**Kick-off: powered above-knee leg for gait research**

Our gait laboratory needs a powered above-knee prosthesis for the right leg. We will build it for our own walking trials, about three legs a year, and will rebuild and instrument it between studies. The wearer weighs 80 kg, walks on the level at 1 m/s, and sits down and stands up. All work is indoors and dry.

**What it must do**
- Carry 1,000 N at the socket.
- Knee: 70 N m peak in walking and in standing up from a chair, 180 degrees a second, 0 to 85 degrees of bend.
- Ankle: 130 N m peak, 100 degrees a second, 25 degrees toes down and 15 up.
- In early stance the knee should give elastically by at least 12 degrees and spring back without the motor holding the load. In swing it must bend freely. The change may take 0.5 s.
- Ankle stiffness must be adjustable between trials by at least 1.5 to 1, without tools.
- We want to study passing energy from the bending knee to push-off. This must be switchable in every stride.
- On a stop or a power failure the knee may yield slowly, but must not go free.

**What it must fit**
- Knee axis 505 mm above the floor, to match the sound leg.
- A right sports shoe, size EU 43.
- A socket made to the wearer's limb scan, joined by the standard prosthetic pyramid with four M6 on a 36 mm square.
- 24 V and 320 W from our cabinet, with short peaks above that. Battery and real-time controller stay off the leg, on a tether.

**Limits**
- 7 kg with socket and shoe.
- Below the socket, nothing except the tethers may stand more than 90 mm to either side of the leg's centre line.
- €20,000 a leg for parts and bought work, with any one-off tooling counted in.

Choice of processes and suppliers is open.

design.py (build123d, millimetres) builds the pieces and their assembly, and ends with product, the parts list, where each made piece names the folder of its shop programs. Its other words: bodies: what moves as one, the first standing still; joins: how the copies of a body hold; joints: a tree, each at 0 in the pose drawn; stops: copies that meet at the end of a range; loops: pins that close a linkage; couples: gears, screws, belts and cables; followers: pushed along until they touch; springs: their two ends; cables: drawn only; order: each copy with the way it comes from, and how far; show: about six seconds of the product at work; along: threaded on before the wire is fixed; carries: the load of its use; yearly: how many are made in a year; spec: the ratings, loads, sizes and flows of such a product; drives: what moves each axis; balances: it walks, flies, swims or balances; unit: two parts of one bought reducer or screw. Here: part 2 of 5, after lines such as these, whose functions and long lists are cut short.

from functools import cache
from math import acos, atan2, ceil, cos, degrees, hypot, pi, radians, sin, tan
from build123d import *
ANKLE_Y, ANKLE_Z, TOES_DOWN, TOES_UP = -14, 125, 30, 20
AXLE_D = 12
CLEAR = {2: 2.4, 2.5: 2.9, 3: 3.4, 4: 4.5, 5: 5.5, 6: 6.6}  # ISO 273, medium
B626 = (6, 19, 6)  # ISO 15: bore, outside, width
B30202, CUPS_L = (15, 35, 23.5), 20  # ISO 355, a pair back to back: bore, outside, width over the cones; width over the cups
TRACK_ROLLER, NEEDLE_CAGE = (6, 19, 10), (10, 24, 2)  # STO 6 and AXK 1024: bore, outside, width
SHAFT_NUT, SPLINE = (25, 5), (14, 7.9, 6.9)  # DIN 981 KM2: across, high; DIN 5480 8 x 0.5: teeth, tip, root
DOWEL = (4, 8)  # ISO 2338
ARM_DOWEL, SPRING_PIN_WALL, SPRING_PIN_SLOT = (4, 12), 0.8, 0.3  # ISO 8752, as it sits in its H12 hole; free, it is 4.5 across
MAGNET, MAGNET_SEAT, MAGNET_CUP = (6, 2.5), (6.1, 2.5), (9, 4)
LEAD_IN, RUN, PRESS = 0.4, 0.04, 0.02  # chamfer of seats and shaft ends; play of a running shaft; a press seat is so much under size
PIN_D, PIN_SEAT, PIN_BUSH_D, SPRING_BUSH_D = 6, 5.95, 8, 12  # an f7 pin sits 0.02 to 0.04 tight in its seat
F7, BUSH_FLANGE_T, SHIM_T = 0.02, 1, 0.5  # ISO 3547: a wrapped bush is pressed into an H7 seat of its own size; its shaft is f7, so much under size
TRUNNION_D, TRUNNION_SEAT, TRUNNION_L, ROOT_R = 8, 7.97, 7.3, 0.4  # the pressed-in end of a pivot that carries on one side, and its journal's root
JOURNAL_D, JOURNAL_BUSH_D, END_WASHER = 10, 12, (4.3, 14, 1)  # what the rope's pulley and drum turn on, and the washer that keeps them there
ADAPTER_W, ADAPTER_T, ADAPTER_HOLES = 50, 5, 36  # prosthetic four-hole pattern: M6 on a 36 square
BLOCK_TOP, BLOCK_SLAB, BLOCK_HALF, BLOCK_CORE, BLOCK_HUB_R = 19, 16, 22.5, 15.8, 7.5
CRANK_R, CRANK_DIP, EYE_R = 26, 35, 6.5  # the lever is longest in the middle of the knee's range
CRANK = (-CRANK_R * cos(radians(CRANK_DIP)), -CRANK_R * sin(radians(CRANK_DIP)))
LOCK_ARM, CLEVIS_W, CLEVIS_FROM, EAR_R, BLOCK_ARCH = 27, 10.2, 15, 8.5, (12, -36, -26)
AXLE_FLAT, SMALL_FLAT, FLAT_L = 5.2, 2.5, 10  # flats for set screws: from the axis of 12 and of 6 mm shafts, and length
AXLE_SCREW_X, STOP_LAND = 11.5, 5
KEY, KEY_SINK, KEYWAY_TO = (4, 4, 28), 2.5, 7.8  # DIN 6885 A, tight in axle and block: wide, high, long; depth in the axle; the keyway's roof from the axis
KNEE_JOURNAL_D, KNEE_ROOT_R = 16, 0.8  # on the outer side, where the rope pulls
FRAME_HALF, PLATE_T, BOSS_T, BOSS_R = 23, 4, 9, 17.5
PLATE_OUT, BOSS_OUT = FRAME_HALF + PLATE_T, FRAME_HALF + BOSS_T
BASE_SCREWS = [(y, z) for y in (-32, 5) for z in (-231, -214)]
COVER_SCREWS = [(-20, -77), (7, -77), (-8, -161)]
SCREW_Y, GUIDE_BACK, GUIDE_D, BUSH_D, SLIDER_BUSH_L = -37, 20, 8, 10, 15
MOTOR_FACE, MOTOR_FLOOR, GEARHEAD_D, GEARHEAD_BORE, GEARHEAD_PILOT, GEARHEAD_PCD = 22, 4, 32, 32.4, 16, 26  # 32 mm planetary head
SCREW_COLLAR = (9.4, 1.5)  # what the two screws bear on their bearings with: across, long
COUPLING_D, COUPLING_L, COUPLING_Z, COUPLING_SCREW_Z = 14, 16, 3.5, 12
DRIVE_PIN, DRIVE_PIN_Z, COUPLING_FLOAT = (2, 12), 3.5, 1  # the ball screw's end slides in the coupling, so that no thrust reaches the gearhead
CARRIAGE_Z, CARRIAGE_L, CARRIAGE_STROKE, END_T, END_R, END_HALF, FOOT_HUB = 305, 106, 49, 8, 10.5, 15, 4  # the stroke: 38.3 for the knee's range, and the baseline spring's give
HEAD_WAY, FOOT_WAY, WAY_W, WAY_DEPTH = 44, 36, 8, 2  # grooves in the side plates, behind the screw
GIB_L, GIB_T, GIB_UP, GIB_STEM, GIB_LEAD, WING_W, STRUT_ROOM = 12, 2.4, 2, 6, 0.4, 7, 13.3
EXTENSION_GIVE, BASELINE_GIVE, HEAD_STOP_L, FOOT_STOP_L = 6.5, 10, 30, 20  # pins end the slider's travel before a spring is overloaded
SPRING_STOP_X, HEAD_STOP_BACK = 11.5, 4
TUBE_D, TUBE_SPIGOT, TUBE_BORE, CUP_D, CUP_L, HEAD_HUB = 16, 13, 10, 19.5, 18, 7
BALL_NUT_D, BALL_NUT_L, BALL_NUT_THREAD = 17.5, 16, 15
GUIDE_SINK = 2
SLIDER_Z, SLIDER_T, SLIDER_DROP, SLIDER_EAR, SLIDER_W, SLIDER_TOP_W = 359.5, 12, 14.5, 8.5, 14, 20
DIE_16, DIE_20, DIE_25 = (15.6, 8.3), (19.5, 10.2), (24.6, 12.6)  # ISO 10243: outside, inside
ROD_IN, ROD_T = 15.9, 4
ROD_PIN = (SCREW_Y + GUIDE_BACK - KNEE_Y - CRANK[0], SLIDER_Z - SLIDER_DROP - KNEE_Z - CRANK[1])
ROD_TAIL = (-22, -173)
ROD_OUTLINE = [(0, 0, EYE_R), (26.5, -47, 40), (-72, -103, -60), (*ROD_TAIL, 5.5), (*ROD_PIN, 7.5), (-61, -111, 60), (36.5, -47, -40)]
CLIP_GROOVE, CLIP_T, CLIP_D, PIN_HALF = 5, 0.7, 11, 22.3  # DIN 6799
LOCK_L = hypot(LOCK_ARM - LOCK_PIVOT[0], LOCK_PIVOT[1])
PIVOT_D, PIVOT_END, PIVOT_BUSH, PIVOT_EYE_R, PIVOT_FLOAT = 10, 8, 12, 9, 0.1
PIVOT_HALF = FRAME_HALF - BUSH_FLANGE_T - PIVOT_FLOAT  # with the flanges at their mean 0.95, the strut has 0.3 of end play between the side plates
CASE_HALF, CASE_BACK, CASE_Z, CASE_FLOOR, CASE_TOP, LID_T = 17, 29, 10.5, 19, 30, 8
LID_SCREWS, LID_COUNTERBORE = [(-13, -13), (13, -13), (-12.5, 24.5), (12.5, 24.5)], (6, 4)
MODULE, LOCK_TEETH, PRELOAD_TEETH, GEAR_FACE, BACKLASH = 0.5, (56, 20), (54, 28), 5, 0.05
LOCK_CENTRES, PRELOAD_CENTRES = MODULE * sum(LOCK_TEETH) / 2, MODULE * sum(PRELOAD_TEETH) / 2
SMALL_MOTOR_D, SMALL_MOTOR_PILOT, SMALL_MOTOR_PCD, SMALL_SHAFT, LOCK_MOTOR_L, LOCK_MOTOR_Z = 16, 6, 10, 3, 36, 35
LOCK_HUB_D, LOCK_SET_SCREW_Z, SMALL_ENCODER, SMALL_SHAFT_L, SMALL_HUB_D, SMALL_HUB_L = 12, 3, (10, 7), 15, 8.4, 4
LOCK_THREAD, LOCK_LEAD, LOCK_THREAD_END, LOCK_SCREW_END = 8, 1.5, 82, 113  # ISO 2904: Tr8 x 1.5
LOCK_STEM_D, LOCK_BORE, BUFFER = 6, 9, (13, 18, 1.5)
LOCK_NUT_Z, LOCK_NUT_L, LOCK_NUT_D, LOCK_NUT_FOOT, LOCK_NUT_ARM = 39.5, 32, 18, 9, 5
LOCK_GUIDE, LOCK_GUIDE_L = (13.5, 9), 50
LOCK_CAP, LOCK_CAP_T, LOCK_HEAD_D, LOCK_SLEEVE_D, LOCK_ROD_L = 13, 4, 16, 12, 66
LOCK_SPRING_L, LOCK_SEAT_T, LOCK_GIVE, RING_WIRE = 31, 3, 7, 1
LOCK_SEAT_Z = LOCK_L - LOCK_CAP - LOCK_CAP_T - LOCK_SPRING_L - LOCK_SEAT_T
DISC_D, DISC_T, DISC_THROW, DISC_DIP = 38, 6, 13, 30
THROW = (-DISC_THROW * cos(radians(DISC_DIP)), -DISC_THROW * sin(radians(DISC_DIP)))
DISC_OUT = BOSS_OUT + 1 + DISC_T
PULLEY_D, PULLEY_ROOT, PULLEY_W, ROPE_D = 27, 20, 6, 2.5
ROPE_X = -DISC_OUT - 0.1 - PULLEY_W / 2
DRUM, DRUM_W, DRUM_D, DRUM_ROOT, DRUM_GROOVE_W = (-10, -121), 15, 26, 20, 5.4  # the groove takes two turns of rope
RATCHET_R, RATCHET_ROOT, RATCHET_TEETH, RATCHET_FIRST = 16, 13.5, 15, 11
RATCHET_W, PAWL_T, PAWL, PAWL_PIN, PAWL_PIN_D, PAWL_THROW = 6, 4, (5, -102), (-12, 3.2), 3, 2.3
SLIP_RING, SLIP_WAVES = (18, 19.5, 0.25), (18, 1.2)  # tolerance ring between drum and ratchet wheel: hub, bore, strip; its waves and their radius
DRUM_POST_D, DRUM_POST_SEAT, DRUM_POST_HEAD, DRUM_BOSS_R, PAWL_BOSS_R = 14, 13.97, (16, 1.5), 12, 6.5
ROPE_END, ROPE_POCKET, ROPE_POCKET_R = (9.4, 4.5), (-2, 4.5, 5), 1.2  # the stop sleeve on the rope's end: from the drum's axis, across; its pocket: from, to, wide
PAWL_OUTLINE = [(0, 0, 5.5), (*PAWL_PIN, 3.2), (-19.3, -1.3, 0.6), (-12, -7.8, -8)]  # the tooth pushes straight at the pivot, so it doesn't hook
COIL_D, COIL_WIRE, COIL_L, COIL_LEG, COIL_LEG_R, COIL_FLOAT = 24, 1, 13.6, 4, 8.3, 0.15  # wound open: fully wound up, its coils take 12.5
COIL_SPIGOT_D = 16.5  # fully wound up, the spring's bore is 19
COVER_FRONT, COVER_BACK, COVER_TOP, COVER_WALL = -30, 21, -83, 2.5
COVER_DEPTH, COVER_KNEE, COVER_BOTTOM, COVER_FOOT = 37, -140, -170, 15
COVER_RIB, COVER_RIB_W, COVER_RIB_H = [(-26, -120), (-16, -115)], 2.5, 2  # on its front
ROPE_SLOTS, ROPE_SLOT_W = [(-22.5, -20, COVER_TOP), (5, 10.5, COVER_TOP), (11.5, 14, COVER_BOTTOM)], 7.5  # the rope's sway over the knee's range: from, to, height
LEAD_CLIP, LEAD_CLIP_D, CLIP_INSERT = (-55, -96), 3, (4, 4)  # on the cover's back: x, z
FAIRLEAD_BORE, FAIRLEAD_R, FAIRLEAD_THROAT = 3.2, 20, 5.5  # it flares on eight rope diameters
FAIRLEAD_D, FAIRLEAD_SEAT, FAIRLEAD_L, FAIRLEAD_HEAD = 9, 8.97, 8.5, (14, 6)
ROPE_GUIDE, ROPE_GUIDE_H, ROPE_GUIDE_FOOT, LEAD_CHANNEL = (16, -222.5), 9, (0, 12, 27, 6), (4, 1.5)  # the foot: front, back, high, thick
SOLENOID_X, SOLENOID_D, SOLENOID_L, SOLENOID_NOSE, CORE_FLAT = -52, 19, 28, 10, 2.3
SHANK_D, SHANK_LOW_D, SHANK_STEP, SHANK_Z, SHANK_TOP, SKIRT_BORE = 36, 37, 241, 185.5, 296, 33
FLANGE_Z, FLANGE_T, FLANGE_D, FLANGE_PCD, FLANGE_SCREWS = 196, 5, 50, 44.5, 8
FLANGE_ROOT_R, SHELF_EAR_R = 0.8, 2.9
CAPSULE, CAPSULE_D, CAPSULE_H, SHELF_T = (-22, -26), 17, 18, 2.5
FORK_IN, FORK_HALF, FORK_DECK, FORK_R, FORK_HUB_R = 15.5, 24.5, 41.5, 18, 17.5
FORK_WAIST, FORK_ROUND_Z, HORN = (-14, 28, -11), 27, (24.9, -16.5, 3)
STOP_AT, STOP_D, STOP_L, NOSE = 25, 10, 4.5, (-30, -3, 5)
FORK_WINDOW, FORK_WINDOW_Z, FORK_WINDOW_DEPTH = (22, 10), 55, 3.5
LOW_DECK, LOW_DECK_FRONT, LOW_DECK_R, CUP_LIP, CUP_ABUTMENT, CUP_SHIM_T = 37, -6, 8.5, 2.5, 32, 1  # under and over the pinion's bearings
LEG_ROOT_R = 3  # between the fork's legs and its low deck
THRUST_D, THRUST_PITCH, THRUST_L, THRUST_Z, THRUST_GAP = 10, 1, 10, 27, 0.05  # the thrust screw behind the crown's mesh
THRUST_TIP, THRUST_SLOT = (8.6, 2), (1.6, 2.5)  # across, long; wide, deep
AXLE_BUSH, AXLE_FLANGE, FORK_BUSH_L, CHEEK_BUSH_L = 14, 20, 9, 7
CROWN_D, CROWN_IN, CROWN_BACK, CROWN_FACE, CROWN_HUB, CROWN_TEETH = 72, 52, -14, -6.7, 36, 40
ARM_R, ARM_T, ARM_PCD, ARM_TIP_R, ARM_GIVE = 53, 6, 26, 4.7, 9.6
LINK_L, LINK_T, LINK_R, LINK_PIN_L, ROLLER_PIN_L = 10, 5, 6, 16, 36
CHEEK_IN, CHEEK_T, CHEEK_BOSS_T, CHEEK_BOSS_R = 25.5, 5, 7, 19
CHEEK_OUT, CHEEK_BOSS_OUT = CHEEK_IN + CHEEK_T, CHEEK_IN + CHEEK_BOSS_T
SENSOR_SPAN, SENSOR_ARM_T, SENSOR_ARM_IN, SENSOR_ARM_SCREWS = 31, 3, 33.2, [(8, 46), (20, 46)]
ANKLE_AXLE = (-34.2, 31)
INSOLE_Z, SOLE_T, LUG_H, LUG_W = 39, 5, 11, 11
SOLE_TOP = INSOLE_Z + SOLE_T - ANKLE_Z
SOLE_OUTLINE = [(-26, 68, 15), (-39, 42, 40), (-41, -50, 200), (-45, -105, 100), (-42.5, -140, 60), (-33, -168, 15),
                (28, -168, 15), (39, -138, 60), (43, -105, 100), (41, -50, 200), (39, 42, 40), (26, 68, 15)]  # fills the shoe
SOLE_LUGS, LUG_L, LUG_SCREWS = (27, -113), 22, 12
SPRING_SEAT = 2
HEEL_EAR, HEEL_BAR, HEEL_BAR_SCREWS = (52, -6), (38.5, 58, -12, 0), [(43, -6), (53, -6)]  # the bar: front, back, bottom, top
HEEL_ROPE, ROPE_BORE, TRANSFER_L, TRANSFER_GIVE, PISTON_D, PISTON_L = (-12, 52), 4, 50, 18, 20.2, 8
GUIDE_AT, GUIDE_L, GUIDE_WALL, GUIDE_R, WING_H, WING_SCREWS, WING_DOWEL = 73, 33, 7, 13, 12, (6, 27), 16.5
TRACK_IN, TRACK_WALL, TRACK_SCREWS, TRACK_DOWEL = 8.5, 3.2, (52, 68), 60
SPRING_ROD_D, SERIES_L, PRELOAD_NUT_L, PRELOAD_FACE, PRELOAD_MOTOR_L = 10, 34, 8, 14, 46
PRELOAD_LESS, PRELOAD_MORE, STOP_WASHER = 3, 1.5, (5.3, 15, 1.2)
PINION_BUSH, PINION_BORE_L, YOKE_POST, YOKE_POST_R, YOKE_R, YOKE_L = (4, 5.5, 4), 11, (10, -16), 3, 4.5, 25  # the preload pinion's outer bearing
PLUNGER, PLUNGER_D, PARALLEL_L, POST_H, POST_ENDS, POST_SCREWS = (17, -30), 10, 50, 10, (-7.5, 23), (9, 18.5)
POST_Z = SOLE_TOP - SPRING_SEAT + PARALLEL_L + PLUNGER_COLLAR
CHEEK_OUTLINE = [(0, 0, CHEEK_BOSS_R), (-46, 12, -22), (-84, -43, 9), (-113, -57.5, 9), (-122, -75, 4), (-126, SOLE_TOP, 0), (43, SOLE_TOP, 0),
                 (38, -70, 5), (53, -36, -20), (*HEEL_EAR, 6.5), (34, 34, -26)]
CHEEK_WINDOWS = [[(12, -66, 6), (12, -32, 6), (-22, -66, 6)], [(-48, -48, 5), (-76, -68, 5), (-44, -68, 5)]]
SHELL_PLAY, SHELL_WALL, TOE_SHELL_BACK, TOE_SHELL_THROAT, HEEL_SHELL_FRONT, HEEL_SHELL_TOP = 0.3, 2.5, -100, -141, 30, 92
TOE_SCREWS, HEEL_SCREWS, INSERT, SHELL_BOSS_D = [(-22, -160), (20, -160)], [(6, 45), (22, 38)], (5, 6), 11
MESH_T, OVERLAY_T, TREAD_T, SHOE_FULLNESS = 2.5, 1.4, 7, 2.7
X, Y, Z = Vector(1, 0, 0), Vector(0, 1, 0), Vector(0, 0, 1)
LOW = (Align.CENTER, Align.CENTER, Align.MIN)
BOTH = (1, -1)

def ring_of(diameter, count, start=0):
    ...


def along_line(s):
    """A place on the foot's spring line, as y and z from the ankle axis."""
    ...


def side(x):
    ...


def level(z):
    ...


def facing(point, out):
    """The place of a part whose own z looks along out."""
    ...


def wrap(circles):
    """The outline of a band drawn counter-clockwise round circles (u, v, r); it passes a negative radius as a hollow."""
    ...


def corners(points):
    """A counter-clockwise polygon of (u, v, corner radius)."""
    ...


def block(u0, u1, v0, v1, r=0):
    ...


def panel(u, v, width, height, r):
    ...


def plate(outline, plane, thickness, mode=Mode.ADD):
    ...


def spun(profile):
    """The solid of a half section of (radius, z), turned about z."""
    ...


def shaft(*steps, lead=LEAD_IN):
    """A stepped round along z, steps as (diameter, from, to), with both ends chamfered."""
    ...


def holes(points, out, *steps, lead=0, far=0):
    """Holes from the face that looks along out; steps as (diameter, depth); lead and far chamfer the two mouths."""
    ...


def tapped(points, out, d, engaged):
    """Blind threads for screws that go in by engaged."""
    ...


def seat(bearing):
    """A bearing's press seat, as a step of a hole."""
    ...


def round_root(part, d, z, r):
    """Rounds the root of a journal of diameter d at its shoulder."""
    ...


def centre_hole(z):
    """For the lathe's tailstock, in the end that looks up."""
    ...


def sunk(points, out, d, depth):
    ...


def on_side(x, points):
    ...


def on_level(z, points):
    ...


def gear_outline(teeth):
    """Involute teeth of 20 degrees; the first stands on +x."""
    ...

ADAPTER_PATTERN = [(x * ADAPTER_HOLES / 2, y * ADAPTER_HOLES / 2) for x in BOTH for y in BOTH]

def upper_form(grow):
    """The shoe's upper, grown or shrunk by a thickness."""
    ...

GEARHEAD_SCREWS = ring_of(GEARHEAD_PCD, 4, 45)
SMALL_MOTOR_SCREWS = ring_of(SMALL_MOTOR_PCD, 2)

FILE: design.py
# ---------------------------------------------------------------- knee joint and drive
def make_knee_block():
    half, under = ADAPTER_W / 2, BLOCK_TOP - BLOCK_SLAB
    top = [(half - 1, BLOCK_TOP - 1, 1), (1 - half, BLOCK_TOP - 1, 1)]
    with BuildPart() as part:
        plate(wrap([(*CRANK, EYE_R), (CRANK[0] + STOP_LAND, CRANK[1] - EYE_R + 3, 3), BLOCK_ARCH, (LOCK_ARM, 0, EAR_R), *top]), side(-BLOCK_CORE), 2 * BLOCK_CORE)
        slab = wrap([(1 - half, under + 1, 1), (-11.2, under - 3.5, -3.5), (0, 0, BLOCK_HUB_R), (11.2, under - 3.5, -3.5), (half - 1, under + 1, 1), *top])
        for hand in BOTH:
            plate(slab, side(hand * BLOCK_CORE), hand * (BLOCK_HALF - BLOCK_CORE))
        plate(block(-CLEVIS_W / 2, CLEVIS_W / 2, CLEVIS_FROM, 60, CLEVIS_W / 2 - 0.9), level(-20), 40, Mode.SUBTRACT)
        holes([(BLOCK_HALF, 0, 0)], X, (AXLE_D, 2 * BLOCK_HALF), lead=0.3, far=KNEE_ROOT_R)
        plate(block(-KEY[0] / 2, KEY[0] / 2, 0, KEYWAY_TO), side(-BLOCK_HALF), 2 * BLOCK_HALF, Mode.SUBTRACT)
        holes([(BLOCK_CORE, *CRANK)], X, (PIN_D, 2 * BLOCK_CORE), lead=0.3)
        holes([(BLOCK_CORE, LOCK_ARM, 0)], X, (PIN_SEAT, 2 * BLOCK_CORE), lead=0.3)
        tapped(on_level(BLOCK_TOP, ADAPTER_PATTERN), Z, 6, 9)
        holes([(hand * AXLE_SCREW_X, 0, BLOCK_TOP) for hand in BOTH], Z, (5, BLOCK_TOP))  # set screws, which bear on the key
    return part.part


KNEE_AXLE_END, KEY_Z, PULLEY_PIN_L = BOSS_OUT - 1.5, AXLE_D / 2 - KEY_SINK, PULLEY_W + 0.2


def key_outline():
    return wrap([(0, hand * (KEY[2] - KEY[0]) / 2, KEY[0] / 2) for hand in BOTH])


def make_knee_axle():  # its head is the crank of the transfer pulley, in one piece with the pulley's journal
    journal, web = KNEE_JOURNAL_D - F7, DISC_T - DISC_OUT
    with BuildPart() as part:
        add(spun([(0, -DISC_OUT), (DISC_D / 2, -DISC_OUT), (DISC_D / 2, web - LEAD_IN), (DISC_D / 2 - LEAD_IN, web), (0, web)]))
        shaft((journal, web - 1, -BLOCK_HALF), (AXLE_D - F7, -BLOCK_HALF, KNEE_AXLE_END))
        round_root(part, journal, web, KNEE_ROOT_R)
        round_root(part, AXLE_D - F7, -BLOCK_HALF, KNEE_ROOT_R)
        with Locations((*THROW, -DISC_OUT)):
            shaft((JOURNAL_D - F7, -PULLEY_PIN_L, 1), lead=0.3)
        tapped([(*THROW, -DISC_OUT - PULLEY_PIN_L)], -Z, 4, 7)
        holes([(0, 0, KNEE_AXLE_END)], Z, MAGNET_CUP)
        plate(key_outline(), Plane.XZ.offset(-KEY_Z), -AXLE_D, Mode.SUBTRACT)
    return part.part


CLIP_AT = ROD_IN + ROD_T + 0.1


def make_crank_pin():
    d, groove = PIN_D - F7, CLIP_AT + CLIP_T + 0.05
    with BuildPart() as part:
        shaft((d, -PIN_HALF, -groove), (CLIP_GROOVE, -groove, -CLIP_AT), (d, -CLIP_AT, CLIP_AT), (CLIP_GROOVE, CLIP_AT, groove), (d, groove, PIN_HALF), lead=0.3)
    return part.part


TRUNNION_CLIP = CLIP_AT - BLOCK_CORE


def make_trunnion():  # pressed into an ear of the slider for a tie rod, and into the outer plate for the pawl; z = 0 is that face
    d, groove = PIN_D - F7, TRUNNION_CLIP + CLIP_T + 0.05
    with BuildPart() as part:
        shaft((TRUNNION_D, -TRUNNION_L, -ROOT_R), (d, -ROOT_R, TRUNNION_CLIP), (CLIP_GROOVE, TRUNNION_CLIP, groove), (d, groove, PIN_HALF - BLOCK_CORE), lead=0.3)
        round_root(part, d, -ROOT_R, ROOT_R)
    return part.part


def make_tie_rod():
    with BuildPart() as part:
        plate(wrap(ROD_OUTLINE), side(0), ROD_T)
        holes(on_side(ROD_T, [(0, 0), ROD_PIN]), X, (PIN_BUSH_D, ROD_T), lead=0.3)
        holes(on_side(ROD_T, [ROD_TAIL]), X, (5, ROD_T))
    return part.part


COUPLING_SLOT_W, COUPLING_SLOT_L = DRIVE_PIN[0] + RUN, DRIVE_PIN_Z + DRIVE_PIN[0] / 2 + COUPLING_FLOAT


def make_coupling():  # fast on the gearhead's shaft; its slot turns the ball screw's cross pin
    with BuildPart() as part:
        shaft((COUPLING_D, 0, COUPLING_L))
        holes([(0, 0, COUPLING_L)], Z, (6, COUPLING_L), lead=0.3, far=0.3)
        holes([(-COUPLING_D / 2, 0, COUPLING_SCREW_Z)], -X, (4, COUPLING_D / 2))
        plate(panel(0, 0, 2 * COUPLING_D, COUPLING_SLOT_W, 0), level(0), COUPLING_SLOT_L, Mode.SUBTRACT)
    return part.part


HEAD_Z = CARRIAGE_L - END_T
CUP_TOP = HEAD_Z - HEAD_HUB


def make_carriage_tube():
    with BuildPart() as part:
        shaft((TUBE_SPIGOT, -FOOT_HUB, END_T), (TUBE_D, END_T, CUP_TOP - CUP_L), (CUP_D, CUP_TOP - CUP_L, CUP_TOP), lead=0.3)
        holes([(0, 0, CUP_TOP)], Z, (BALL_NUT_D + RUN, BALL_NUT_L + 0.5), (TUBE_BORE, CUP_TOP + FOOT_HUB), lead=0.3)
    return part.part


WING_HALF = FRAME_HALF + WAY_DEPTH - 0.1 - GIB_T
HEAD_STOPS, FOOT_STOPS = [[(hand * SPRING_STOP_X, GUIDE_BACK + back) for hand in BOTH] for back in (HEAD_STOP_BACK, 0)]
EXTENSION_L, BASELINE_L = CARRIAGE_Z + HEAD_Z - SLIDER_Z - SLIDER_T, SLIDER_Z - CARRIAGE_Z - END_T
HEAD_STOP_OUT, FOOT_STOP_OUT = EXTENSION_L - EXTENSION_GIVE, BASELINE_L - SLIDER_DROP - SLIDER_W / 2 - BASELINE_GIVE


def carriage_end(way):
    """The springs push behind the screw; wings pass behind the tie rods and hand that moment, and the screw's torque, to the side plates."""
    front, back = way - WING_W / 2, way + WING_W / 2
    right = [(END_HALF - 8, GUIDE_BACK, 8), (END_HALF + 3.2, front - 3.2, -3.2), (WING_HALF - 1, front + 1, 1), (WING_HALF - 1, back - 1, 1), (STRUT_ROOM + 1, back - 1, 1)]
    plate(wrap([(0, 0, END_R), *right, (0, way + 6.5, -STRUT_ROOM), *[(-x, y, r) for x, y, r in right[::-1]]]), level(0), END_T)  # the wings
    for hand in BOTH:
        holes([(hand * WING_HALF, way, END_T / 2)], X * hand, (DOWEL[0] - PRESS, GIB_STEM + 1), lead=0.3)


def make_gib():  # slides in a hard-anodised way, and takes the wear
    with BuildPart() as part:
        plate(panel(0, GIB_UP, WAY_W - 0.1, GIB_L, 1), level(0), GIB_T)
        chamfer(part.edges().group_by(Axis.Z)[-1], GIB_LEAD)
        with Locations((0, 0, -GIB_STEM)):
            Cylinder(DOWEL[0] / 2, GIB_STEM, align=LOW)
    return part.part


def make_carriage_head():
    with BuildPart() as part:
        carriage_end(HEAD_WAY)
        with Locations((0, 0, -HEAD_HUB)):  # the ball nut sits low in this hub, so that the head passes over the coupling
            Cylinder(CUP_D / 2, HEAD_HUB, align=LOW)
        holes(on_level(0, HEAD_STOPS), -Z, (DOWEL[0] - PRESS, HEAD_STOP_L - HEAD_STOP_OUT), lead=0.3)
        holes([(0, 0, END_T)], Z, (BALL_NUT_THREAD + 0.5, HEAD_HUB + 0.5), (BALL_NUT_THREAD, END_T + HEAD_HUB))
        sunk([(0, GUIDE_BACK, END_T)], Z, 5, END_T)
        holes([(0, GUIDE_BACK, 0)], -Z, (GUIDE_D, GUIDE_SINK))
    return part.part


def make_carriage_foot():
    with BuildPart() as part:
        carriage_end(FOOT_WAY)
        with Locations((0, 0, -FOOT_HUB)):
            Cylinder(END_R - 0.5, FOOT_HUB, align=LOW)
        holes(on_level(END_T, FOOT_STOPS), Z, (DOWEL[0] - PRESS, FOOT_STOP_L - FOOT_STOP_OUT), lead=0.3)
        holes([(0, 0, END_T)], Z, (TUBE_SPIGOT + PRESS, END_T + FOOT_HUB), lead=0.3)
        sunk([(0, GUIDE_BACK, 0)], -Z, 5, END_T)
        holes([(0, GUIDE_BACK, END_T)], Z, (GUIDE_D, GUIDE_SINK))
    return part.part


GUIDE_ROD_L = CARRIAGE_L - 2 * (END_T - GUIDE_SINK)


def make_guide_rod():
    with BuildPart() as part:
        shaft((GUIDE_D - F7, 0, GUIDE_ROD_L), lead=0.3)
        tapped([(0, 0, GUIDE_ROD_L)], Z, 5, 6)
        tapped([(0, 0, 0)], -Z, 5, 6)
    return part.part


def make_slider():
    half = SLIDER_TOP_W / 2
    with BuildPart() as part:
        plate(wrap([(0, -SLIDER_DROP, SLIDER_W / 2), (half, SLIDER_T, 0), (-half, SLIDER_T, 0)]), side(-BLOCK_CORE), 2 * BLOCK_CORE)
        plate(block(-SLIDER_EAR, SLIDER_EAR, -SLIDER_W, SLIDER_W), level(0), -2 * SLIDER_DROP, Mode.SUBTRACT)
        holes([(0, 0, 0)], -Z, (BUSH_D, SLIDER_T), lead=0.3)
        holes([(BLOCK_CORE, 0, -SLIDER_DROP)], X, (TRUNNION_SEAT, 2 * BLOCK_CORE), lead=0.3, far=0.3)
    return part.part


# ---------------------------------------------------------------- stance lock
LOCK_BEARING_Z = CASE_FLOOR - B626[2]
LOCK_SHOULDER = CASE_TOP + B626[2]
LOCK_THREAD_START = LOCK_SHOULDER + SCREW_COLLAR[1] + 2.5
LOCK_GEAR_L = CASE_TOP - CASE_FLOOR
LOCK_TEETH_Z = LOCK_GEAR_L - 0.5 - GEAR_FACE
LOCK_FLAT_AT = [CASE_FLOOR + LOCK_SET_SCREW_Z + k for k in (-2.5, 2.5)]


def case_outline():
    return block(-CASE_HALF, CASE_HALF, -CASE_HALF, CASE_BACK, 4)


def make_lock_housing():
    r, foot = PIVOT_EYE_R, PIVOT_EYE_R + 4
    with BuildPart() as part:
        plate(case_outline(), level(CASE_Z), CASE_TOP - CASE_Z)
        neck = [(-r, -r, r - 0.01), (r, -r, r - 0.01), (r, CASE_Z, 3.2), (foot, CASE_Z, 0), (foot, CASE_Z + 1, 0), (-foot, CASE_Z + 1, 0), (-foot, CASE_Z, 0), (-r, CASE_Z, 3.2)]
        plate(corners(neck), side(-CASE_HALF), 2 * CASE_HALF)
        Cylinder(r - 0.5, 2 * PIVOT_HALF, rotation=(0, 90, 0))
        holes([(PIVOT_HALF, 0, 0)], X, (PIVOT_BUSH, 2 * PIVOT_HALF), lead=0.3, far=0.3)
        plate(wrap([(0, 0, MODULE * LOCK_TEETH[0] / 2 + 1.5), (0, LOCK_CENTRES, 7)]), level(CASE_TOP), CASE_FLOOR - CASE_TOP, Mode.SUBTRACT)
        holes([(0, 0, CASE_FLOOR)], Z, seat(B626), (13, B626[2] + 1), lead=0.3)
        tapped(on_level(CASE_TOP, LID_SCREWS), Z, 3, 6)
    return part.part


def make_lock_lid():
    with BuildPart() as part:
        plate(case_outline(), level(0), LID_T)
        holes([(0, 0, 0)], -Z, seat(B626), (13, LID_T), lead=0.3)
        holes([(0, LOCK_CENTRES, 0)], -Z, (15, 2.4), (SMALL_MOTOR_PILOT, LID_T))
        holes([(0, LOCK_CENTRES, LID_T)], Z, (SMALL_MOTOR_D + 0.4, CASE_TOP + LID_T - LOCK_MOTOR_Z))
        holes([(x, y + LOCK_CENTRES, 0) for x, y in SMALL_MOTOR_SCREWS], -Z, (CLEAR[2], LID_T))
        holes(on_level(LID_T, LID_SCREWS), Z, LID_COUNTERBORE, (CLEAR[3], LID_T))
        holes([(*LOCK_GUIDE, LID_T)], Z, (DOWEL[0] - PRESS, LID_T), lead=0.3)
    return part.part


def make_lock_screw():
    collar = LOCK_SHOULDER + SCREW_COLLAR[1]
    with BuildPart() as part:
        shaft((B626[0], LOCK_BEARING_Z, LOCK_SHOULDER), (SCREW_COLLAR[0], LOCK_SHOULDER, collar), (LOCK_STEM_D, collar, LOCK_THREAD_START),
              (LOCK_THREAD, LOCK_THREAD_START, LOCK_THREAD_END), (LOCK_STEM_D, LOCK_THREAD_END, LOCK_SCREW_END))
        centre_hole(LOCK_SCREW_END)
        plate(block(SMALL_FLAT, 5, -5, 5), level(LOCK_FLAT_AT[0]), LOCK_FLAT_AT[1] - LOCK_FLAT_AT[0], Mode.SUBTRACT)
    return part.part


def make_guide_sleeve():  # the lock rod slides on it, and passes clear over the thread
    with BuildPart() as part:
        shaft((LOCK_BORE - RUN, LOCK_THREAD_END, LOCK_SCREW_END))
        holes([(0, 0, LOCK_THREAD_END)], -Z, (LOCK_STEM_D - PRESS, LOCK_SCREW_END - LOCK_THREAD_END), lead=0.3)
    return part.part


def make_lock_gear():
    with BuildPart() as part:
        shaft((10, 0, 0.5), (LOCK_HUB_D, 0.5, LOCK_TEETH_Z + 1), (10, LOCK_TEETH_Z + 1, LOCK_GEAR_L), lead=0.2)
        plate(gear_outline(LOCK_TEETH[0]), level(LOCK_TEETH_Z), GEAR_FACE)
        holes([(0, 0, LOCK_GEAR_L)], Z, (B626[0], LOCK_GEAR_L), lead=0.3)
        holes([(LOCK_HUB_D / 2, 0, LOCK_SET_SCREW_Z)], X, (3, LOCK_HUB_D / 2))
    return part.part


def small_pinion(teeth, face, bore_length, journal=None):
    """It slips onto a small motor's shaft, and a set screw in its hub holds it on the flat."""
    with BuildPart() as part:
        Cylinder(SMALL_HUB_D / 2, SMALL_HUB_L, align=LOW)
        plate(gear_outline(teeth), level(SMALL_HUB_L), face)
        if journal:
            shaft((journal[0] - F7, SMALL_HUB_L, SMALL_HUB_L + face + journal[1]), lead=0.3)
        holes([(0, 0, 0)], -Z, (SMALL_SHAFT, bore_length), lead=0.2)
        holes([(-SMALL_HUB_D / 2, 0, SMALL_HUB_L / 2)], -X, (2.5, SMALL_HUB_D / 2))
    return part.part


def make_lock_pinion():
    return small_pinion(LOCK_TEETH[1], GEAR_FACE, SMALL_HUB_L + GEAR_FACE)


def make_lock_nut():
    with BuildPart() as part:
        plate(wrap([(0, 0, LOCK_NUT_D / 2 + 0.5), (*LOCK_GUIDE, 4)]), level(0), LOCK_NUT_ARM)
        Cylinder(LOCK_NUT_D / 2, LOCK_NUT_L, align=LOW)
        holes([(0, 0, LOCK_NUT_L)], Z, (14, LOCK_NUT_L - LOCK_NUT_FOOT), (LOCK_THREAD, LOCK_NUT_L), lead=LEAD_IN)
        holes([(*LOCK_GUIDE, 0)], -Z, (DOWEL[0] + 0.2, LOCK_NUT_ARM))
    return part.part


def make_lock_rod():
    under, ring = -LOCK_CAP - LOCK_CAP_T, LOCK_SEAT_Z - LOCK_L
    with BuildPart() as part:
        shaft((LOCK_SLEEVE_D, -LOCK_ROD_L, ring - RING_WIRE), (LOCK_SLEEVE_D - RING_WIRE, ring - RING_WIRE, ring), (LOCK_SLEEVE_D, ring, under), (25, under, -LOCK_CAP))
        with Locations((0, 0, -LOCK_CAP)):
            Cylinder(LOCK_HEAD_D / 2, LOCK_CAP, align=LOW)
        Sphere(LOCK_HEAD_D / 2, arc_size1=0, align=(Align.CENTER, Align.CENTER, Align.MIN))
        for hand in BOTH:
            plate(block(-LOCK_HEAD_D, LOCK_HEAD_D, -LOCK_CAP, LOCK_HEAD_D), side(hand * (CLEVIS_W / 2 - 0.1)), hand * 5, Mode.SUBTRACT)
        holes([(0, 0, -LOCK_ROD_L)], -Z, (LOCK_BORE, LOCK_ROD_L - 9), lead=LEAD_IN)
        holes([(LOCK_HEAD_D, 0, 0)], X, (PIN_BUSH_D, 2 * LOCK_HEAD_D))
    return part.part


def make_spring_seat():
    with BuildPart() as part:
        shaft((25, 0, LOCK_SEAT_T))
        holes([(0, 0, 0)], -Z, (LOCK_SLEEVE_D + 0.1, LOCK_SEAT_T))
    return part.part


def make_lock_pivot():
    end = PLATE_OUT - 0.2
    with BuildPart() as part:
        shaft((PIVOT_END - 0.02, -end, -FRAME_HALF), (PIVOT_D - F7, -FRAME_HALF, FRAME_HALF), (PIVOT_END - 0.02, FRAME_HALF, end), lead=0.3)
        for hand in BOTH:
            tapped([(0, 0, hand * end)], Z * hand, 5, 10)
    return part.part


# ---------------------------------------------------------------- energy transfer
def make_transfer_pulley():
    cheek = (PULLEY_W - ROPE_D - 0.3) / 2
    with BuildPart() as part:
        shaft((PULLEY_D, 0, cheek), (PULLEY_ROOT, cheek, PULLEY_W - cheek), (PULLEY_D, PULLEY_W - cheek, PULLEY_W), lead=0.2)
        holes([(0, 0, PULLEY_W)], Z, (JOURNAL_BUSH_D, PULLEY_W), lead=0.3)
    return part.part


PULLEY_X, RATCHET_X = -DISC_OUT - 0.1, -BOSS_OUT - 0.1
DRUM_GROOVE = [ROPE_X - RATCHET_X - k * DRUM_GROOVE_W / 2 for k in BOTH]
ROPE_LANE, POCKET_FLOOR, NOTCH_FLOOR = DRUM_GROOVE[0] + DRUM_GROOVE_W / 4, ROPE_END[0] - ROPE_END[1] / 2, ROPE_END[0] - ROPE_D / 2
COIL_R, COIL_X = (COIL_D - COIL_WIRE) / 2, RATCHET_X - DRUM_W - COIL_FLOAT - COIL_L
LEG_HOLE, DRUM_HUB_L, DRUM_POST_L = COIL_WIRE + 0.4, RATCHET_W + 0.1, BOSS_T + DRUM_W + 0.2


def make_drum_post():  # pressed into the outer plate from inside, up to its head; z = 0 is the plate's inner face
    (head, sunk_in), d, shoulder = DRUM_POST_HEAD, JOURNAL_D - F7, BOSS_T - ROOT_R
    with BuildPart() as part:
        shaft((head, 0.2, sunk_in), (DRUM_POST_D, sunk_in, shoulder), (d, shoulder, DRUM_POST_L), lead=0.3)
        round_root(part, d, shoulder, ROOT_R)
        tapped([(0, 0, DRUM_POST_L)], Z, 4, 7)
    return part.part


def make_ratchet_drum():  # its hub carries the ratchet wheel on the slip ring
    start, end, wide = ROPE_POCKET
    with BuildPart() as part:
        shaft((DRUM_D, -DRUM_W, DRUM_GROOVE[0]), (DRUM_ROOT, *DRUM_GROOVE), (DRUM_D, DRUM_GROOVE[1], -DRUM_HUB_L), (SLIP_RING[0], -DRUM_HUB_L, 0))
        holes([(0, 0, 0)], Z, (JOURNAL_BUSH_D, DRUM_W), lead=0.3)
        plate(block(start, end, ROPE_LANE - wide / 2, ROPE_LANE + wide / 2, ROPE_POCKET_R), side(POCKET_FLOOR), DRUM_D / 2, Mode.SUBTRACT)  # the stop sleeve bears on this pocket's end
        plate(panel(-DRUM_D / 4, ROPE_LANE, DRUM_D / 2, DRUM_GROOVE_W / 2, 0), side(NOTCH_FLOOR), DRUM_D / 2, Mode.SUBTRACT)  # the rope leaves by a notch that the sleeve can't pass
        holes([(0, -COIL_LEG_R, -DRUM_W)], -Z, (LEG_HOLE, COIL_LEG + 0.5), lead=0.3)
    return part.part


def make_ratchet_wheel():
    teeth = []
    for k in range(RATCHET_TEETH):
        at = RATCHET_FIRST + 360 * k / RATCHET_TEETH
        teeth += [(*polar(RATCHET_ROOT + 1.1, at - 4.3), -1.1), (*polar(RATCHET_R - 0.3, at + 1.1), 0.3)]
    with BuildPart() as part:
        plate(wrap(teeth), level(0), -RATCHET_W)
        holes([(0, 0, 0)], Z, (SLIP_RING[1], RATCHET_W), lead=LEAD_IN, far=LEAD_IN)
    return part.part


def make_pawl():
    with BuildPart() as part:
        plate(wrap(PAWL_OUTLINE), level(0), -PAWL_T)
        holes([(0, 0, 0)], Z, (PIN_D, PAWL_T), lead=0.3)
        holes([(*PAWL_PIN, 0)], Z, (PAWL_PIN_D - PRESS, PAWL_T))
    return part.part


SOLENOID_AT = (SOLENOID_X + PLATE_OUT, PAWL[0] + PAWL_PIN[0], COVER_TOP)


def cover_form(wall):
    depth, top, bottom = COVER_DEPTH - wall, COVER_TOP - wall, COVER_BOTTOM + wall
    with BuildPart(mode=Mode.PRIVATE) as part:
        outline = corners([(wall, bottom, 0), (wall, top, 0), (-depth, top, 4.5 - wall), (-depth, COVER_KNEE + wall / 4, 25 - wall), (wall / 2 - COVER_FOOT, bottom, 6 - wall)])
        plate(outline, Plane.XZ.offset(-COVER_FRONT - wall), COVER_FRONT - COVER_BACK + 2 * wall)
        fillet([e for e in part.edges() if e.bounding_box().size.Y < 0.01 and e.center().X < -1], 4 - wall)
    return part.part


def make_transfer_cover():
    """A printed guard over the ratchet; it carries the solenoid, seats the return spring and holds its leg."""
    spring_seat, clip = COIL_X - COIL_FLOAT + PLATE_OUT, (LEAD_CLIP[0] + PLATE_OUT, COVER_BACK, LEAD_CLIP[1])
    with BuildPart() as part:
        add(cover_form(0))
        add(cover_form(COVER_WALL), mode=Mode.SUBTRACT)
        with Locations(facing((0, *COVER_SCREWS[2]), -X)):
            Cylinder(5, COVER_DEPTH, align=LOW)
        with Locations(facing((spring_seat, *DRUM), X)):
            shaft((COIL_D + 5, -2, 0), (COIL_SPIGOT_D, 0, COIL_L / 2), lead=1)
        with Locations(facing(clip, -Y)):
            Cylinder(CLIP_INSERT[0] + 0.5, CLIP_INSERT[1] + 2.5, align=LOW)
        add(cover_form(0), mode=Mode.INTERSECT)
        plate(wrap([(*end, COVER_RIB_W / 2) for end in COVER_RIB]), Plane.XZ.offset(-COVER_FRONT), COVER_RIB_H)
        holes([clip], Y, (CLIP_INSERT[0], CLIP_INSERT[1] + 1))
        for y, z in COVER_SCREWS[:2]:
            plate(wrap([(y, z, 4), (y - 4, COVER_TOP - 1.5, 0), (y + 4, COVER_TOP - 1.5, 0)]), side(0), -3)
        holes(on_side(0, COVER_SCREWS[:2]), X, (CLEAR[3], 3))
        holes(on_side(0, COVER_SCREWS[2:]), X, (CLEAR[3], 3), (6.4, COVER_DEPTH))
        holes([(spring_seat, DRUM[0], DRUM[1] + COIL_R)], X, (LEG_HOLE + 0.3, COVER_DEPTH + spring_seat), lead=1)
        holes([SOLENOID_AT], Z, (SOLENOID_NOSE + 0.4, COVER_WALL))
        for front, back, z in ROPE_SLOTS:
            slot = wrap([(ROPE_X + PLATE_OUT, y, ROPE_SLOT_W / 2) for y in (front, back)])
            plate(slot, level(z), -COVER_WALL if z == COVER_TOP else COVER_KNEE - z, Mode.SUBTRACT)
    return part.part

def fairlead_radius(z):
    return FAIRLEAD_BORE / 2 + FAIRLEAD_R - (FAIRLEAD_R ** 2 - (z + FAIRLEAD_THROAT) ** 2) ** 0.5


def make_fairlead_bush():  # a polished trumpet, over which the rope bends whichever way it leaves; z = 0 is the back of its head
    head, high = FAIRLEAD_HEAD
    flare = [(fairlead_radius(z), z) for z in (-FAIRLEAD_L, -FAIRLEAD_THROAT, high)]
    with BuildPart() as part:
        shaft((FAIRLEAD_D, -FAIRLEAD_L, 0), (head, 0, high))
        with BuildSketch(Plane.XZ):
            with BuildLine():
                ThreePointArc(*flare)
                Polyline(flare[-1], (0, high), (0, -FAIRLEAD_L), flare[0])
            make_face()
        revolve(axis=Axis.Z, mode=Mode.SUBTRACT)
    return part.part


def make_rope_guide():  # keeps the rope in its pulley's plane, down past the cover; the brake resistor's leads cross under its foot
    (front, back, high, thick), eye = ROPE_GUIDE_FOOT, (ROPE_X + PLATE_OUT, ROPE_GUIDE[0])
    with BuildPart() as part:
        plate(block(-thick, 0, front, back), level(-high / 2), high)
        plate(wrap([(0, front, 0), (0, back, 0), (*eye, FAIRLEAD_HEAD[0] / 2 + 0.5), (-thick, front, 0)]), level(-ROPE_GUIDE_H / 2), ROPE_GUIDE_H)
        holes([(*eye, -ROPE_GUIDE_H / 2)], -Z, (FAIRLEAD_SEAT, ROPE_GUIDE_H), lead=0.3)
        holes([(0, y, z - ROPE_GUIDE[1]) for y, z in BASE_SCREWS[2:]], X, (CLEAR[4], thick))
        plate(panel(0, 0, 4 * back, LEAD_CHANNEL[0], 0), side(0), -LEAD_CHANNEL[1], Mode.SUBTRACT)
    return part.part


def make_heel_bar():  # ties the cheeks' ears, carries the heel's fairlead and seats the transfer spring
    front, back, bottom, top = HEEL_BAR
    right = [(CHEEK_IN - 0.5, front + 0.5, 0.5), (CHEEK_IN - 0.5, back - 0.5, 0.5)]
    with BuildPart() as part:
        plate(wrap([*right, (*HEEL_ROPE, FAIRLEAD_HEAD[0] / 2 + 0.5), *[(-x, y, r) for x, y, r in right[::-1]]]), level(bottom), top - bottom)
        holes([(*HEEL_ROPE, top)], Z, (FAIRLEAD_SEAT, FAIRLEAD_L + 1), (ROPE_BORE + 1, top - bottom), lead=0.3)
        for hand in BOTH:
            tapped(on_side(hand * CHEEK_IN, HEEL_BAR_SCREWS), X * hand, 4, 5)
    return part.part


def make_rope_piston():  # hangs the rope on the transfer spring; its stem meets the heel bar before the spring is overloaded
    with BuildPart() as part:
        shaft((PISTON_D, -PISTON_L, 0), (DIE_20[1] - 0.6, 0, TRANSFER_L - TRANSFER_GIVE))
        holes([(0, 0, -PISTON_L)], -Z, (12, PISTON_L - 2), (ROPE_BORE, PISTON_L + TRANSFER_L - TRANSFER_GIVE), far=0.5)
    return part.part


# ---------------------------------------------------------------- shank and ankle
FLANGE_HOLES = ring_of(FLANGE_PCD, FLANGE_SCREWS, 22.5)
SHELF_HOLES = FLANGE_HOLES[4:6]
FORK_TOP, SHANK_Y = FLANGE_Z - ANKLE_Z, -ANKLE_Y
ARM_SCREWS, ARM_DOWELS = ring_of(ARM_PCD, 6, 30), [polar(ARM_PCD / 2, a) for a in (60, 120, 240, 300)]
SENSOR_HOLES = [(0, SENSOR_SPAN / 2), (0, -SENSOR_SPAN / 2)]
CUPS_Z = LOW_DECK + CUP_LIP
CONES_Z = CUPS_Z - (B30202[2] - CUPS_L) / 2
PINION_TOP = CONES_Z + B30202[2] + SHAFT_NUT[1]


def make_shank_tube():
    flange, top = FLANGE_Z - SHANK_Z, SHANK_TOP - SHANK_Z
    with BuildPart() as part:
        shaft((SHANK_D - 0.02, 0, flange), (FLANGE_D, flange, flange + FLANGE_T), (SHANK_LOW_D, flange + FLANGE_T, SHANK_STEP - SHANK_Z),
              (SHANK_D - 0.02, SHANK_STEP - SHANK_Z, top))
        round_root(part, SHANK_LOW_D, flange + FLANGE_T, FLANGE_ROOT_R)
        holes([(0, 0, top)], Z, (GEARHEAD_BORE, top - flange), lead=LEAD_IN)
        holes([(0, 0, 0)], -Z, (SKIRT_BORE, flange - MOTOR_FLOOR), (GEARHEAD_PILOT, flange))  # the skirt clamps the cups of the pinion's bearings
        sunk(on_level(flange - MOTOR_FLOOR, GEARHEAD_SCREWS), -Z, 3, MOTOR_FLOOR)
        holes(on_level(flange, FLANGE_HOLES), -Z, (CLEAR[3], FLANGE_T))
    return part.part


def make_sensor_shelf():
    with BuildPart() as part:
        plate(wrap([(*SHELF_HOLES[0], SHELF_EAR_R), (*CAPSULE, CAPSULE_D / 2 + 2), (*SHELF_HOLES[1], SHELF_EAR_R), (0, 0, -SHANK_LOW_D / 2 - FLANGE_ROOT_R)]), level(0), SHELF_T)
        holes(on_level(SHELF_T, [*SHELF_HOLES, CAPSULE]), Z, (CLEAR[3], SHELF_T))
    return part.part


def fork_leg(nose):
    """A leg of the fork from the side; the notch behind the hub ends the foot's travel both ways."""
    front, back, hub = SHANK_Y - FORK_HALF, SHANK_Y + FORK_HALF, (0, 0, FORK_HUB_R)
    notch = [(*polar(STOP_AT, a), -STOP_D / 2 - 0.02) for a in (-TOES_UP, TOES_DOWN)]
    return wrap([(back, FORK_TOP, 0), (front, FORK_TOP, 0), (front, FORK_DECK, 0), FORK_WAIST,
                 *([NOSE, (-19.5, NOSE[1] - NOSE[2] - 4.2, -4.2)] if nose else []), hub, HORN, *notch, (back, FORK_DECK, 0)])


def make_ankle_fork():
    with BuildPart() as part:
        for hand in BOTH:
            plate(fork_leg(hand > 0), side(hand * FORK_IN), hand * (FORK_HALF - FORK_IN))
        plate(fork_leg(False), side(-FORK_IN), 2 * FORK_IN)
        plate(block(-FORK_IN, FORK_IN, -FORK_TOP, LOW_DECK, LEG_ROOT_R), Plane.XZ.offset(-2 * FORK_HALF), 4 * FORK_HALF, Mode.SUBTRACT)
        plate(block(-FORK_IN, FORK_IN, -2 * FORK_HALF, LOW_DECK_FRONT, LOW_DECK_R), level(LOW_DECK), FORK_DECK - LOW_DECK, Mode.SUBTRACT)
        plate(panel(0, SHANK_Y, 80, 80, 0) - panel(0, SHANK_Y, 2 * FORK_HALF, 2 * FORK_HALF, FORK_R), level(FORK_ROUND_Z), FORK_TOP, Mode.SUBTRACT)
        plate(panel(0, FORK_WINDOW_Z, *FORK_WINDOW, 3.2), Plane.XZ.offset(FORK_HALF - SHANK_Y), -FORK_WINDOW_DEPTH, Mode.SUBTRACT)
        holes([(0, SHANK_Y, FORK_TOP)], Z, (SHANK_D, FORK_TOP - CUPS_Z - CUPS_L), (B30202[1], FORK_TOP - CUPS_Z),
              (CUP_ABUTMENT, FORK_TOP - LOW_DECK + LEG_ROOT_R), lead=LEAD_IN)
        tapped([(x, y + SHANK_Y, FORK_TOP) for x, y in FLANGE_HOLES], Z, 3, 7.5)
        for hand in BOTH:
            holes([(hand * FORK_HALF, 0, 0)], X * hand, (AXLE_BUSH, FORK_HALF - FORK_IN), lead=LEAD_IN)
        tapped(on_side(-FORK_HALF, SENSOR_ARM_SCREWS), -X, 3, 6.5)
        holes([(-FORK_HALF, SHANK_Y, THRUST_Z)], -X, (THRUST_D, FORK_HALF - FORK_IN))
    return part.part


def make_thrust_screw():
    """Backs the crown behind its mesh. Once the mesh is shimmed, it is run up to the crown's greased back, eased off by its gap, and held by thread locker."""
    with BuildPart() as part:
        shaft((THRUST_TIP[0], 0, THRUST_TIP[1]), (THRUST_D, THRUST_TIP[1], THRUST_L), lead=0.3)
        plate(panel(0, 0, 2 * THRUST_D, THRUST_SLOT[0], 0), level(THRUST_L), -THRUST_SLOT[1], Mode.SUBTRACT)
    return part.part


def make_magnet_cup():  # keeps an encoder's magnet off the steel axle
    with BuildPart() as part:
        shaft((MAGNET_CUP[0] - 0.06, -MAGNET_CUP[1], 0), lead=0.2)
        holes([(0, 0, 0)], Z, MAGNET_SEAT)
    return part.part


def make_ankle_axle():
    with BuildPart() as part:
        shaft((AXLE_D - F7, *ANKLE_AXLE))
        holes([(0, 0, ANKLE_AXLE[1])], Z, MAGNET_CUP)
        holes([(0, 0, ANKLE_AXLE[0])], -Z, MAGNET_CUP)
        plate(block(AXLE_FLAT, AXLE_D, -AXLE_D, AXLE_D), level(-FLAT_L / 2), FLAT_L, Mode.SUBTRACT)
    return part.part


def make_moment_arm():  # its blade points to -x
    with BuildPart() as part:
        plate(wrap([(0, 0, CROWN_HUB / 2), (-33, 33.5, -25), (-ARM_R, 0, ARM_TIP_R), (-33, -33.5, -25)]), level(-ARM_T / 2), ARM_T)
        holes([(0, 0, ARM_T / 2)], Z, (AXLE_D, ARM_T), lead=0.3)
        holes([(-ARM_R, 0, ARM_T / 2)], Z, (PIN_SEAT, ARM_T), lead=0.3)
        holes(on_level(ARM_T / 2, ARM_SCREWS), Z, (4.2, ARM_T))
        holes(on_level(ARM_T / 2, ARM_DOWELS), Z, (ARM_DOWEL[0], ARM_T), lead=0.3)
        holes([(CROWN_HUB / 2, 0, 0)], X, (4, CROWN_HUB / 2))
    return part.part


def make_axle_sleeve():
    with BuildPart() as part:
        shaft((17, 0, FORK_IN - BUSH_FLANGE_T - ARM_T / 2), lead=0.3)
        holes([(0, 0, 0)], -Z, (AXLE_D + 0.1, FORK_HALF), lead=0.3)
    return part.part


def make_link():
    with BuildPart() as part:
        plate(wrap([(0, 0, LINK_R), (-LINK_L, 0, LINK_R)]), level(0), LINK_T)
        holes([(0, 0, LINK_T), (-LINK_L, 0, LINK_T)], Z, (PIN_BUSH_D, LINK_T), lead=0.3)
    return part.part


def make_sensor_arm():  # holds the moment arm's encoder over the axle's outer end
    (y0, z), (y1, _) = SENSOR_ARM_SCREWS
    reach = SENSOR_ARM_IN + SENSOR_ARM_T - FORK_HALF
    with BuildPart() as part:
        plate(wrap([(*SENSOR_HOLES[1], 4), (0, 0, 10.5), (y1, z, 5), (y0, z, 5), (0, 0, 10.5)]), side(-reach), SENSOR_ARM_T)
        plate(wrap([(y1, z, 4.5), (y0, z, 4.5)]), side(0), -reach)
        holes([(-reach, 0, 0)], -X, (16, SENSOR_ARM_T))
        holes(on_side(-reach, SENSOR_HOLES), -X, (2.5, SENSOR_ARM_T))
        holes(on_side(-reach, SENSOR_ARM_SCREWS), -X, (CLEAR[3], reach))
    return part.part


# ---------------------------------------------------------------- foot
LUG_HOLES = [(y + k * LUG_SCREWS / 2, SOLE_TOP + 6) for y in SOLE_LUGS for k in BOTH]
WING_HOLES, TRACK_HOLES = [along_line(GUIDE_AT + s) for s in WING_SCREWS], [along_line(s) for s in TRACK_SCREWS]
FOOT_DOWELS = [along_line(GUIDE_AT + WING_DOWEL), along_line(TRACK_DOWEL)]
POST_HOLES = [(PLUNGER[1] + y, POST_Z + POST_H / 2) for y in POST_SCREWS]
SPRING_EYE = ARM_R + LINK_L
ROLLER_END = ARM_R * cos(radians(ARM_GIVE)) + (LINK_L ** 2 - (ARM_R * sin(radians(ARM_GIVE))) ** 2) ** 0.5
LINK_X = ARM_T / 2 + 0.1
ROLLER_X = LINK_X + LINK_T + 0.1
SERIES_AT = GUIDE_AT + GUIDE_WALL
NEEDLE_AT = SERIES_AT + SERIES_L + 1
PRELOAD_NUT_AT = NEEDLE_AT + NEEDLE_CAGE[2] + 1
SPRING_ROD_END = PRELOAD_NUT_AT + PRELOAD_NUT_L + PRELOAD_LESS
PRELOAD_MOTOR_AT, PRELOAD_PINION_AT = GUIDE_AT + GUIDE_L - 3, GUIDE_AT + GUIDE_L + 2.5
YOKE_AT, YOKE_POSTS = GUIDE_AT + GUIDE_L, [(hand * YOKE_POST[0], YOKE_POST[1]) for hand in BOTH]
PISTON_Z = HEEL_BAR[2] - TRANSFER_L


def cheek(hand):
    """What both cheeks of the foot share; hand is 1 for the inner cheek and -1 for the outer."""
    out = X * hand
    plate(wrap(CHEEK_OUTLINE), side(0), hand * CHEEK_T)
    with Locations(facing((0, 0, 0), out)):
        Cylinder(CHEEK_BOSS_R - 0.5, CHEEK_BOSS_T, align=LOW)
    for window in CHEEK_WINDOWS:
        plate(wrap(window), side(0), hand * CHEEK_T, Mode.SUBTRACT)
    holes([(0, 0, 0)], -out, (AXLE_BUSH, CHEEK_BOSS_T), lead=LEAD_IN)
    with Locations(facing((0, STOP_AT, 0), -out)):  # the ankle's end stop, in one piece with the cheek
        Cylinder(STOP_D / 2, STOP_L, align=LOW)
    holes(on_side(0, FOOT_DOWELS), -out, (DOWEL[0], CHEEK_T), lead=0.3)
    sunk(on_side(hand * CHEEK_T, [*LUG_HOLES, *TRACK_HOLES, *HEEL_BAR_SCREWS]), out, 4, CHEEK_T)
    sunk(on_side(hand * CHEEK_T, WING_HOLES), out, 5, CHEEK_T)


def make_inner_cheek():
    with BuildPart() as part:
        cheek(1)
        sunk(on_side(CHEEK_T, POST_HOLES), X, 4, CHEEK_T)
        holes(on_side(0, SENSOR_HOLES), -X, (2.5, CHEEK_BOSS_T))
    return part.part


def make_outer_cheek():
    with BuildPart() as part:
        cheek(-1)
    return part.part


def make_sole_plate():
    with BuildPart() as part:
        plate(corners(SOLE_OUTLINE), level(0), -SOLE_T)
        for hand in BOTH:
            for y in SOLE_LUGS:
                plate(panel(hand * (CHEEK_IN - LUG_W / 2), y, LUG_W, LUG_L, 1), level(0), LUG_H)
        holes([(CHEEK_IN, y, z - SOLE_TOP) for y, z in LUG_HOLES], X, (4, 2 * CHEEK_IN))
        holes([(*PLUNGER, 0)], Z, (DIE_16[0] + 0.6, SPRING_SEAT))
        sunk([(x, y - ANKLE_Y, -SOLE_T) for x, y in TOE_SCREWS + HEEL_SCREWS], -Z, 4, SOLE_T)
    return part.part


SHELL_Z = INSOLE_Z + SOLE_T


def make_toe_shell():  # fills the toe box and the forefoot's sides, where the laces draw the shoe onto it
    with BuildPart(mode=Mode.PRIVATE) as hollow:
        add(upper_form(-MESH_T - SHELL_PLAY - SHELL_WALL))
        with Locations(*on_level(0, TOE_SCREWS)):
            Cylinder(SHELL_BOSS_D / 2, 100, align=LOW, mode=Mode.SUBTRACT)
    with BuildPart() as part:
        add(upper_form(-MESH_T - SHELL_PLAY))
        add(hollow.part, mode=Mode.SUBTRACT)
        plate(block(-70, 70, -250, TOE_SHELL_BACK), level(SHELL_Z), 100, Mode.INTERSECT)
        plate(block(-CHEEK_OUT - 0.5, CHEEK_OUT + 0.5, TOE_SHELL_THROAT, 0, 1), level(SHELL_Z), 100, Mode.SUBTRACT)
        holes(on_level(SHELL_Z, TOE_SCREWS), -Z, (INSERT[0], INSERT[1] + 1))
    return part.part


def make_heel_shell():  # fills the heel counter; the rope's piston runs in its well
    well = (HEEL_ROPE[0], HEEL_ROPE[1] + ANKLE_Y)
    with BuildPart() as part:
        plate(block(-70, 70, HEEL_SHELL_FRONT, 100), level(SHELL_Z), HEEL_SHELL_TOP - SHELL_Z)
        with Locations((*well, SHELL_Z)):
            Cylinder(PISTON_D / 2 + SHELL_WALL, HEEL_SHELL_TOP - SHELL_Z, align=LOW)
        add(upper_form(-MESH_T - SHELL_PLAY), mode=Mode.INTERSECT)
        floor = HEEL_SHELL_TOP - ANKLE_Z - PISTON_Z + PISTON_L
        holes([(*well, HEEL_SHELL_TOP)], Z, (PISTON_D + 0.6, floor), (14, HEEL_SHELL_TOP - SHELL_Z), lead=0.6)
        holes(on_level(SHELL_Z, HEEL_SCREWS), -Z, (INSERT[0], INSERT[1] + 1))
    return part.part


def make_spring_guide():
    half, r = WING_H / 2, 4.2
    right = [(*YOKE_POST, YOKE_POST_R + 0.5), (GUIDE_R + r - 0.4, -half - r, -r), (CHEEK_IN - 0.5, 0.5 - half, 0.5), (CHEEK_IN - 0.5, half - 0.5, 0.5), (GUIDE_R + 1, half + r, -r)]
    with BuildPart() as part:
        plate(wrap([(0, -PRELOAD_CENTRES, 10.5), *right, (0, 0, GUIDE_R), *[(-x, y, k) for x, y, k in right[::-1]]]), level(0), GUIDE_L)
        holes([(0, 0, GUIDE_L)], Z, (DIE_20[0] + 1, GUIDE_L - GUIDE_WALL), (SPRING_BUSH_D, GUIDE_L), lead=LEAD_IN, far=0.3)
        holes([(0, -PRELOAD_CENTRES, 0)], -Z, (SMALL_MOTOR_D + 0.4, PRELOAD_MOTOR_AT - GUIDE_AT), lead=LEAD_IN)
        holes([(0, -PRELOAD_CENTRES, GUIDE_L)], Z, (SMALL_MOTOR_PILOT, 3))
        holes([(x, y - PRELOAD_CENTRES, GUIDE_L) for x, y in SMALL_MOTOR_SCREWS], Z, (CLEAR[2], 3))
        tapped(on_level(GUIDE_L, YOKE_POSTS), Z, 3, 5)
        for hand in BOTH:
            tapped([(hand * CHEEK_IN, 0, s) for s in WING_SCREWS], X * hand, 5, 7)
            holes([(hand * CHEEK_IN, 0, WING_DOWEL)], X * hand, (DOWEL[0] - PRESS, 5.5), lead=0.3)
    return part.part


def make_roller_track():  # its roller takes the links' side force off the spring rod; its closed end stops the spring's travel
    r, thick = TRACK_ROLLER[1] / 2 + 0.05, CHEEK_IN - TRACK_IN
    depth, end = ROLLER_X + TRACK_ROLLER[2] + 0.3 - TRACK_IN, GUIDE_AT - 0.2
    with BuildPart() as part:
        plate(wrap([(ROLLER_END, 0, r + TRACK_WALL), (end, -r - TRACK_WALL, 0), (end, r + TRACK_WALL, 0)]), level(0), thick)
        plate(wrap([(ROLLER_END + 0.05, 0, r), (end + r, 0, r)]), level(thick), -depth, Mode.SUBTRACT)
        holes([(s, 0, 0) for s in TRACK_SCREWS], -Z, (4, thick - depth))
        holes([(TRACK_DOWEL, 0, 0)], -Z, (DOWEL[0] - PRESS, 5.5), lead=0.3)
    return part.part


SPRING_ROD_THREAD, SPRING_ROD_L = PRELOAD_NUT_AT - 3 - SPRING_EYE, SPRING_ROD_END - SPRING_EYE
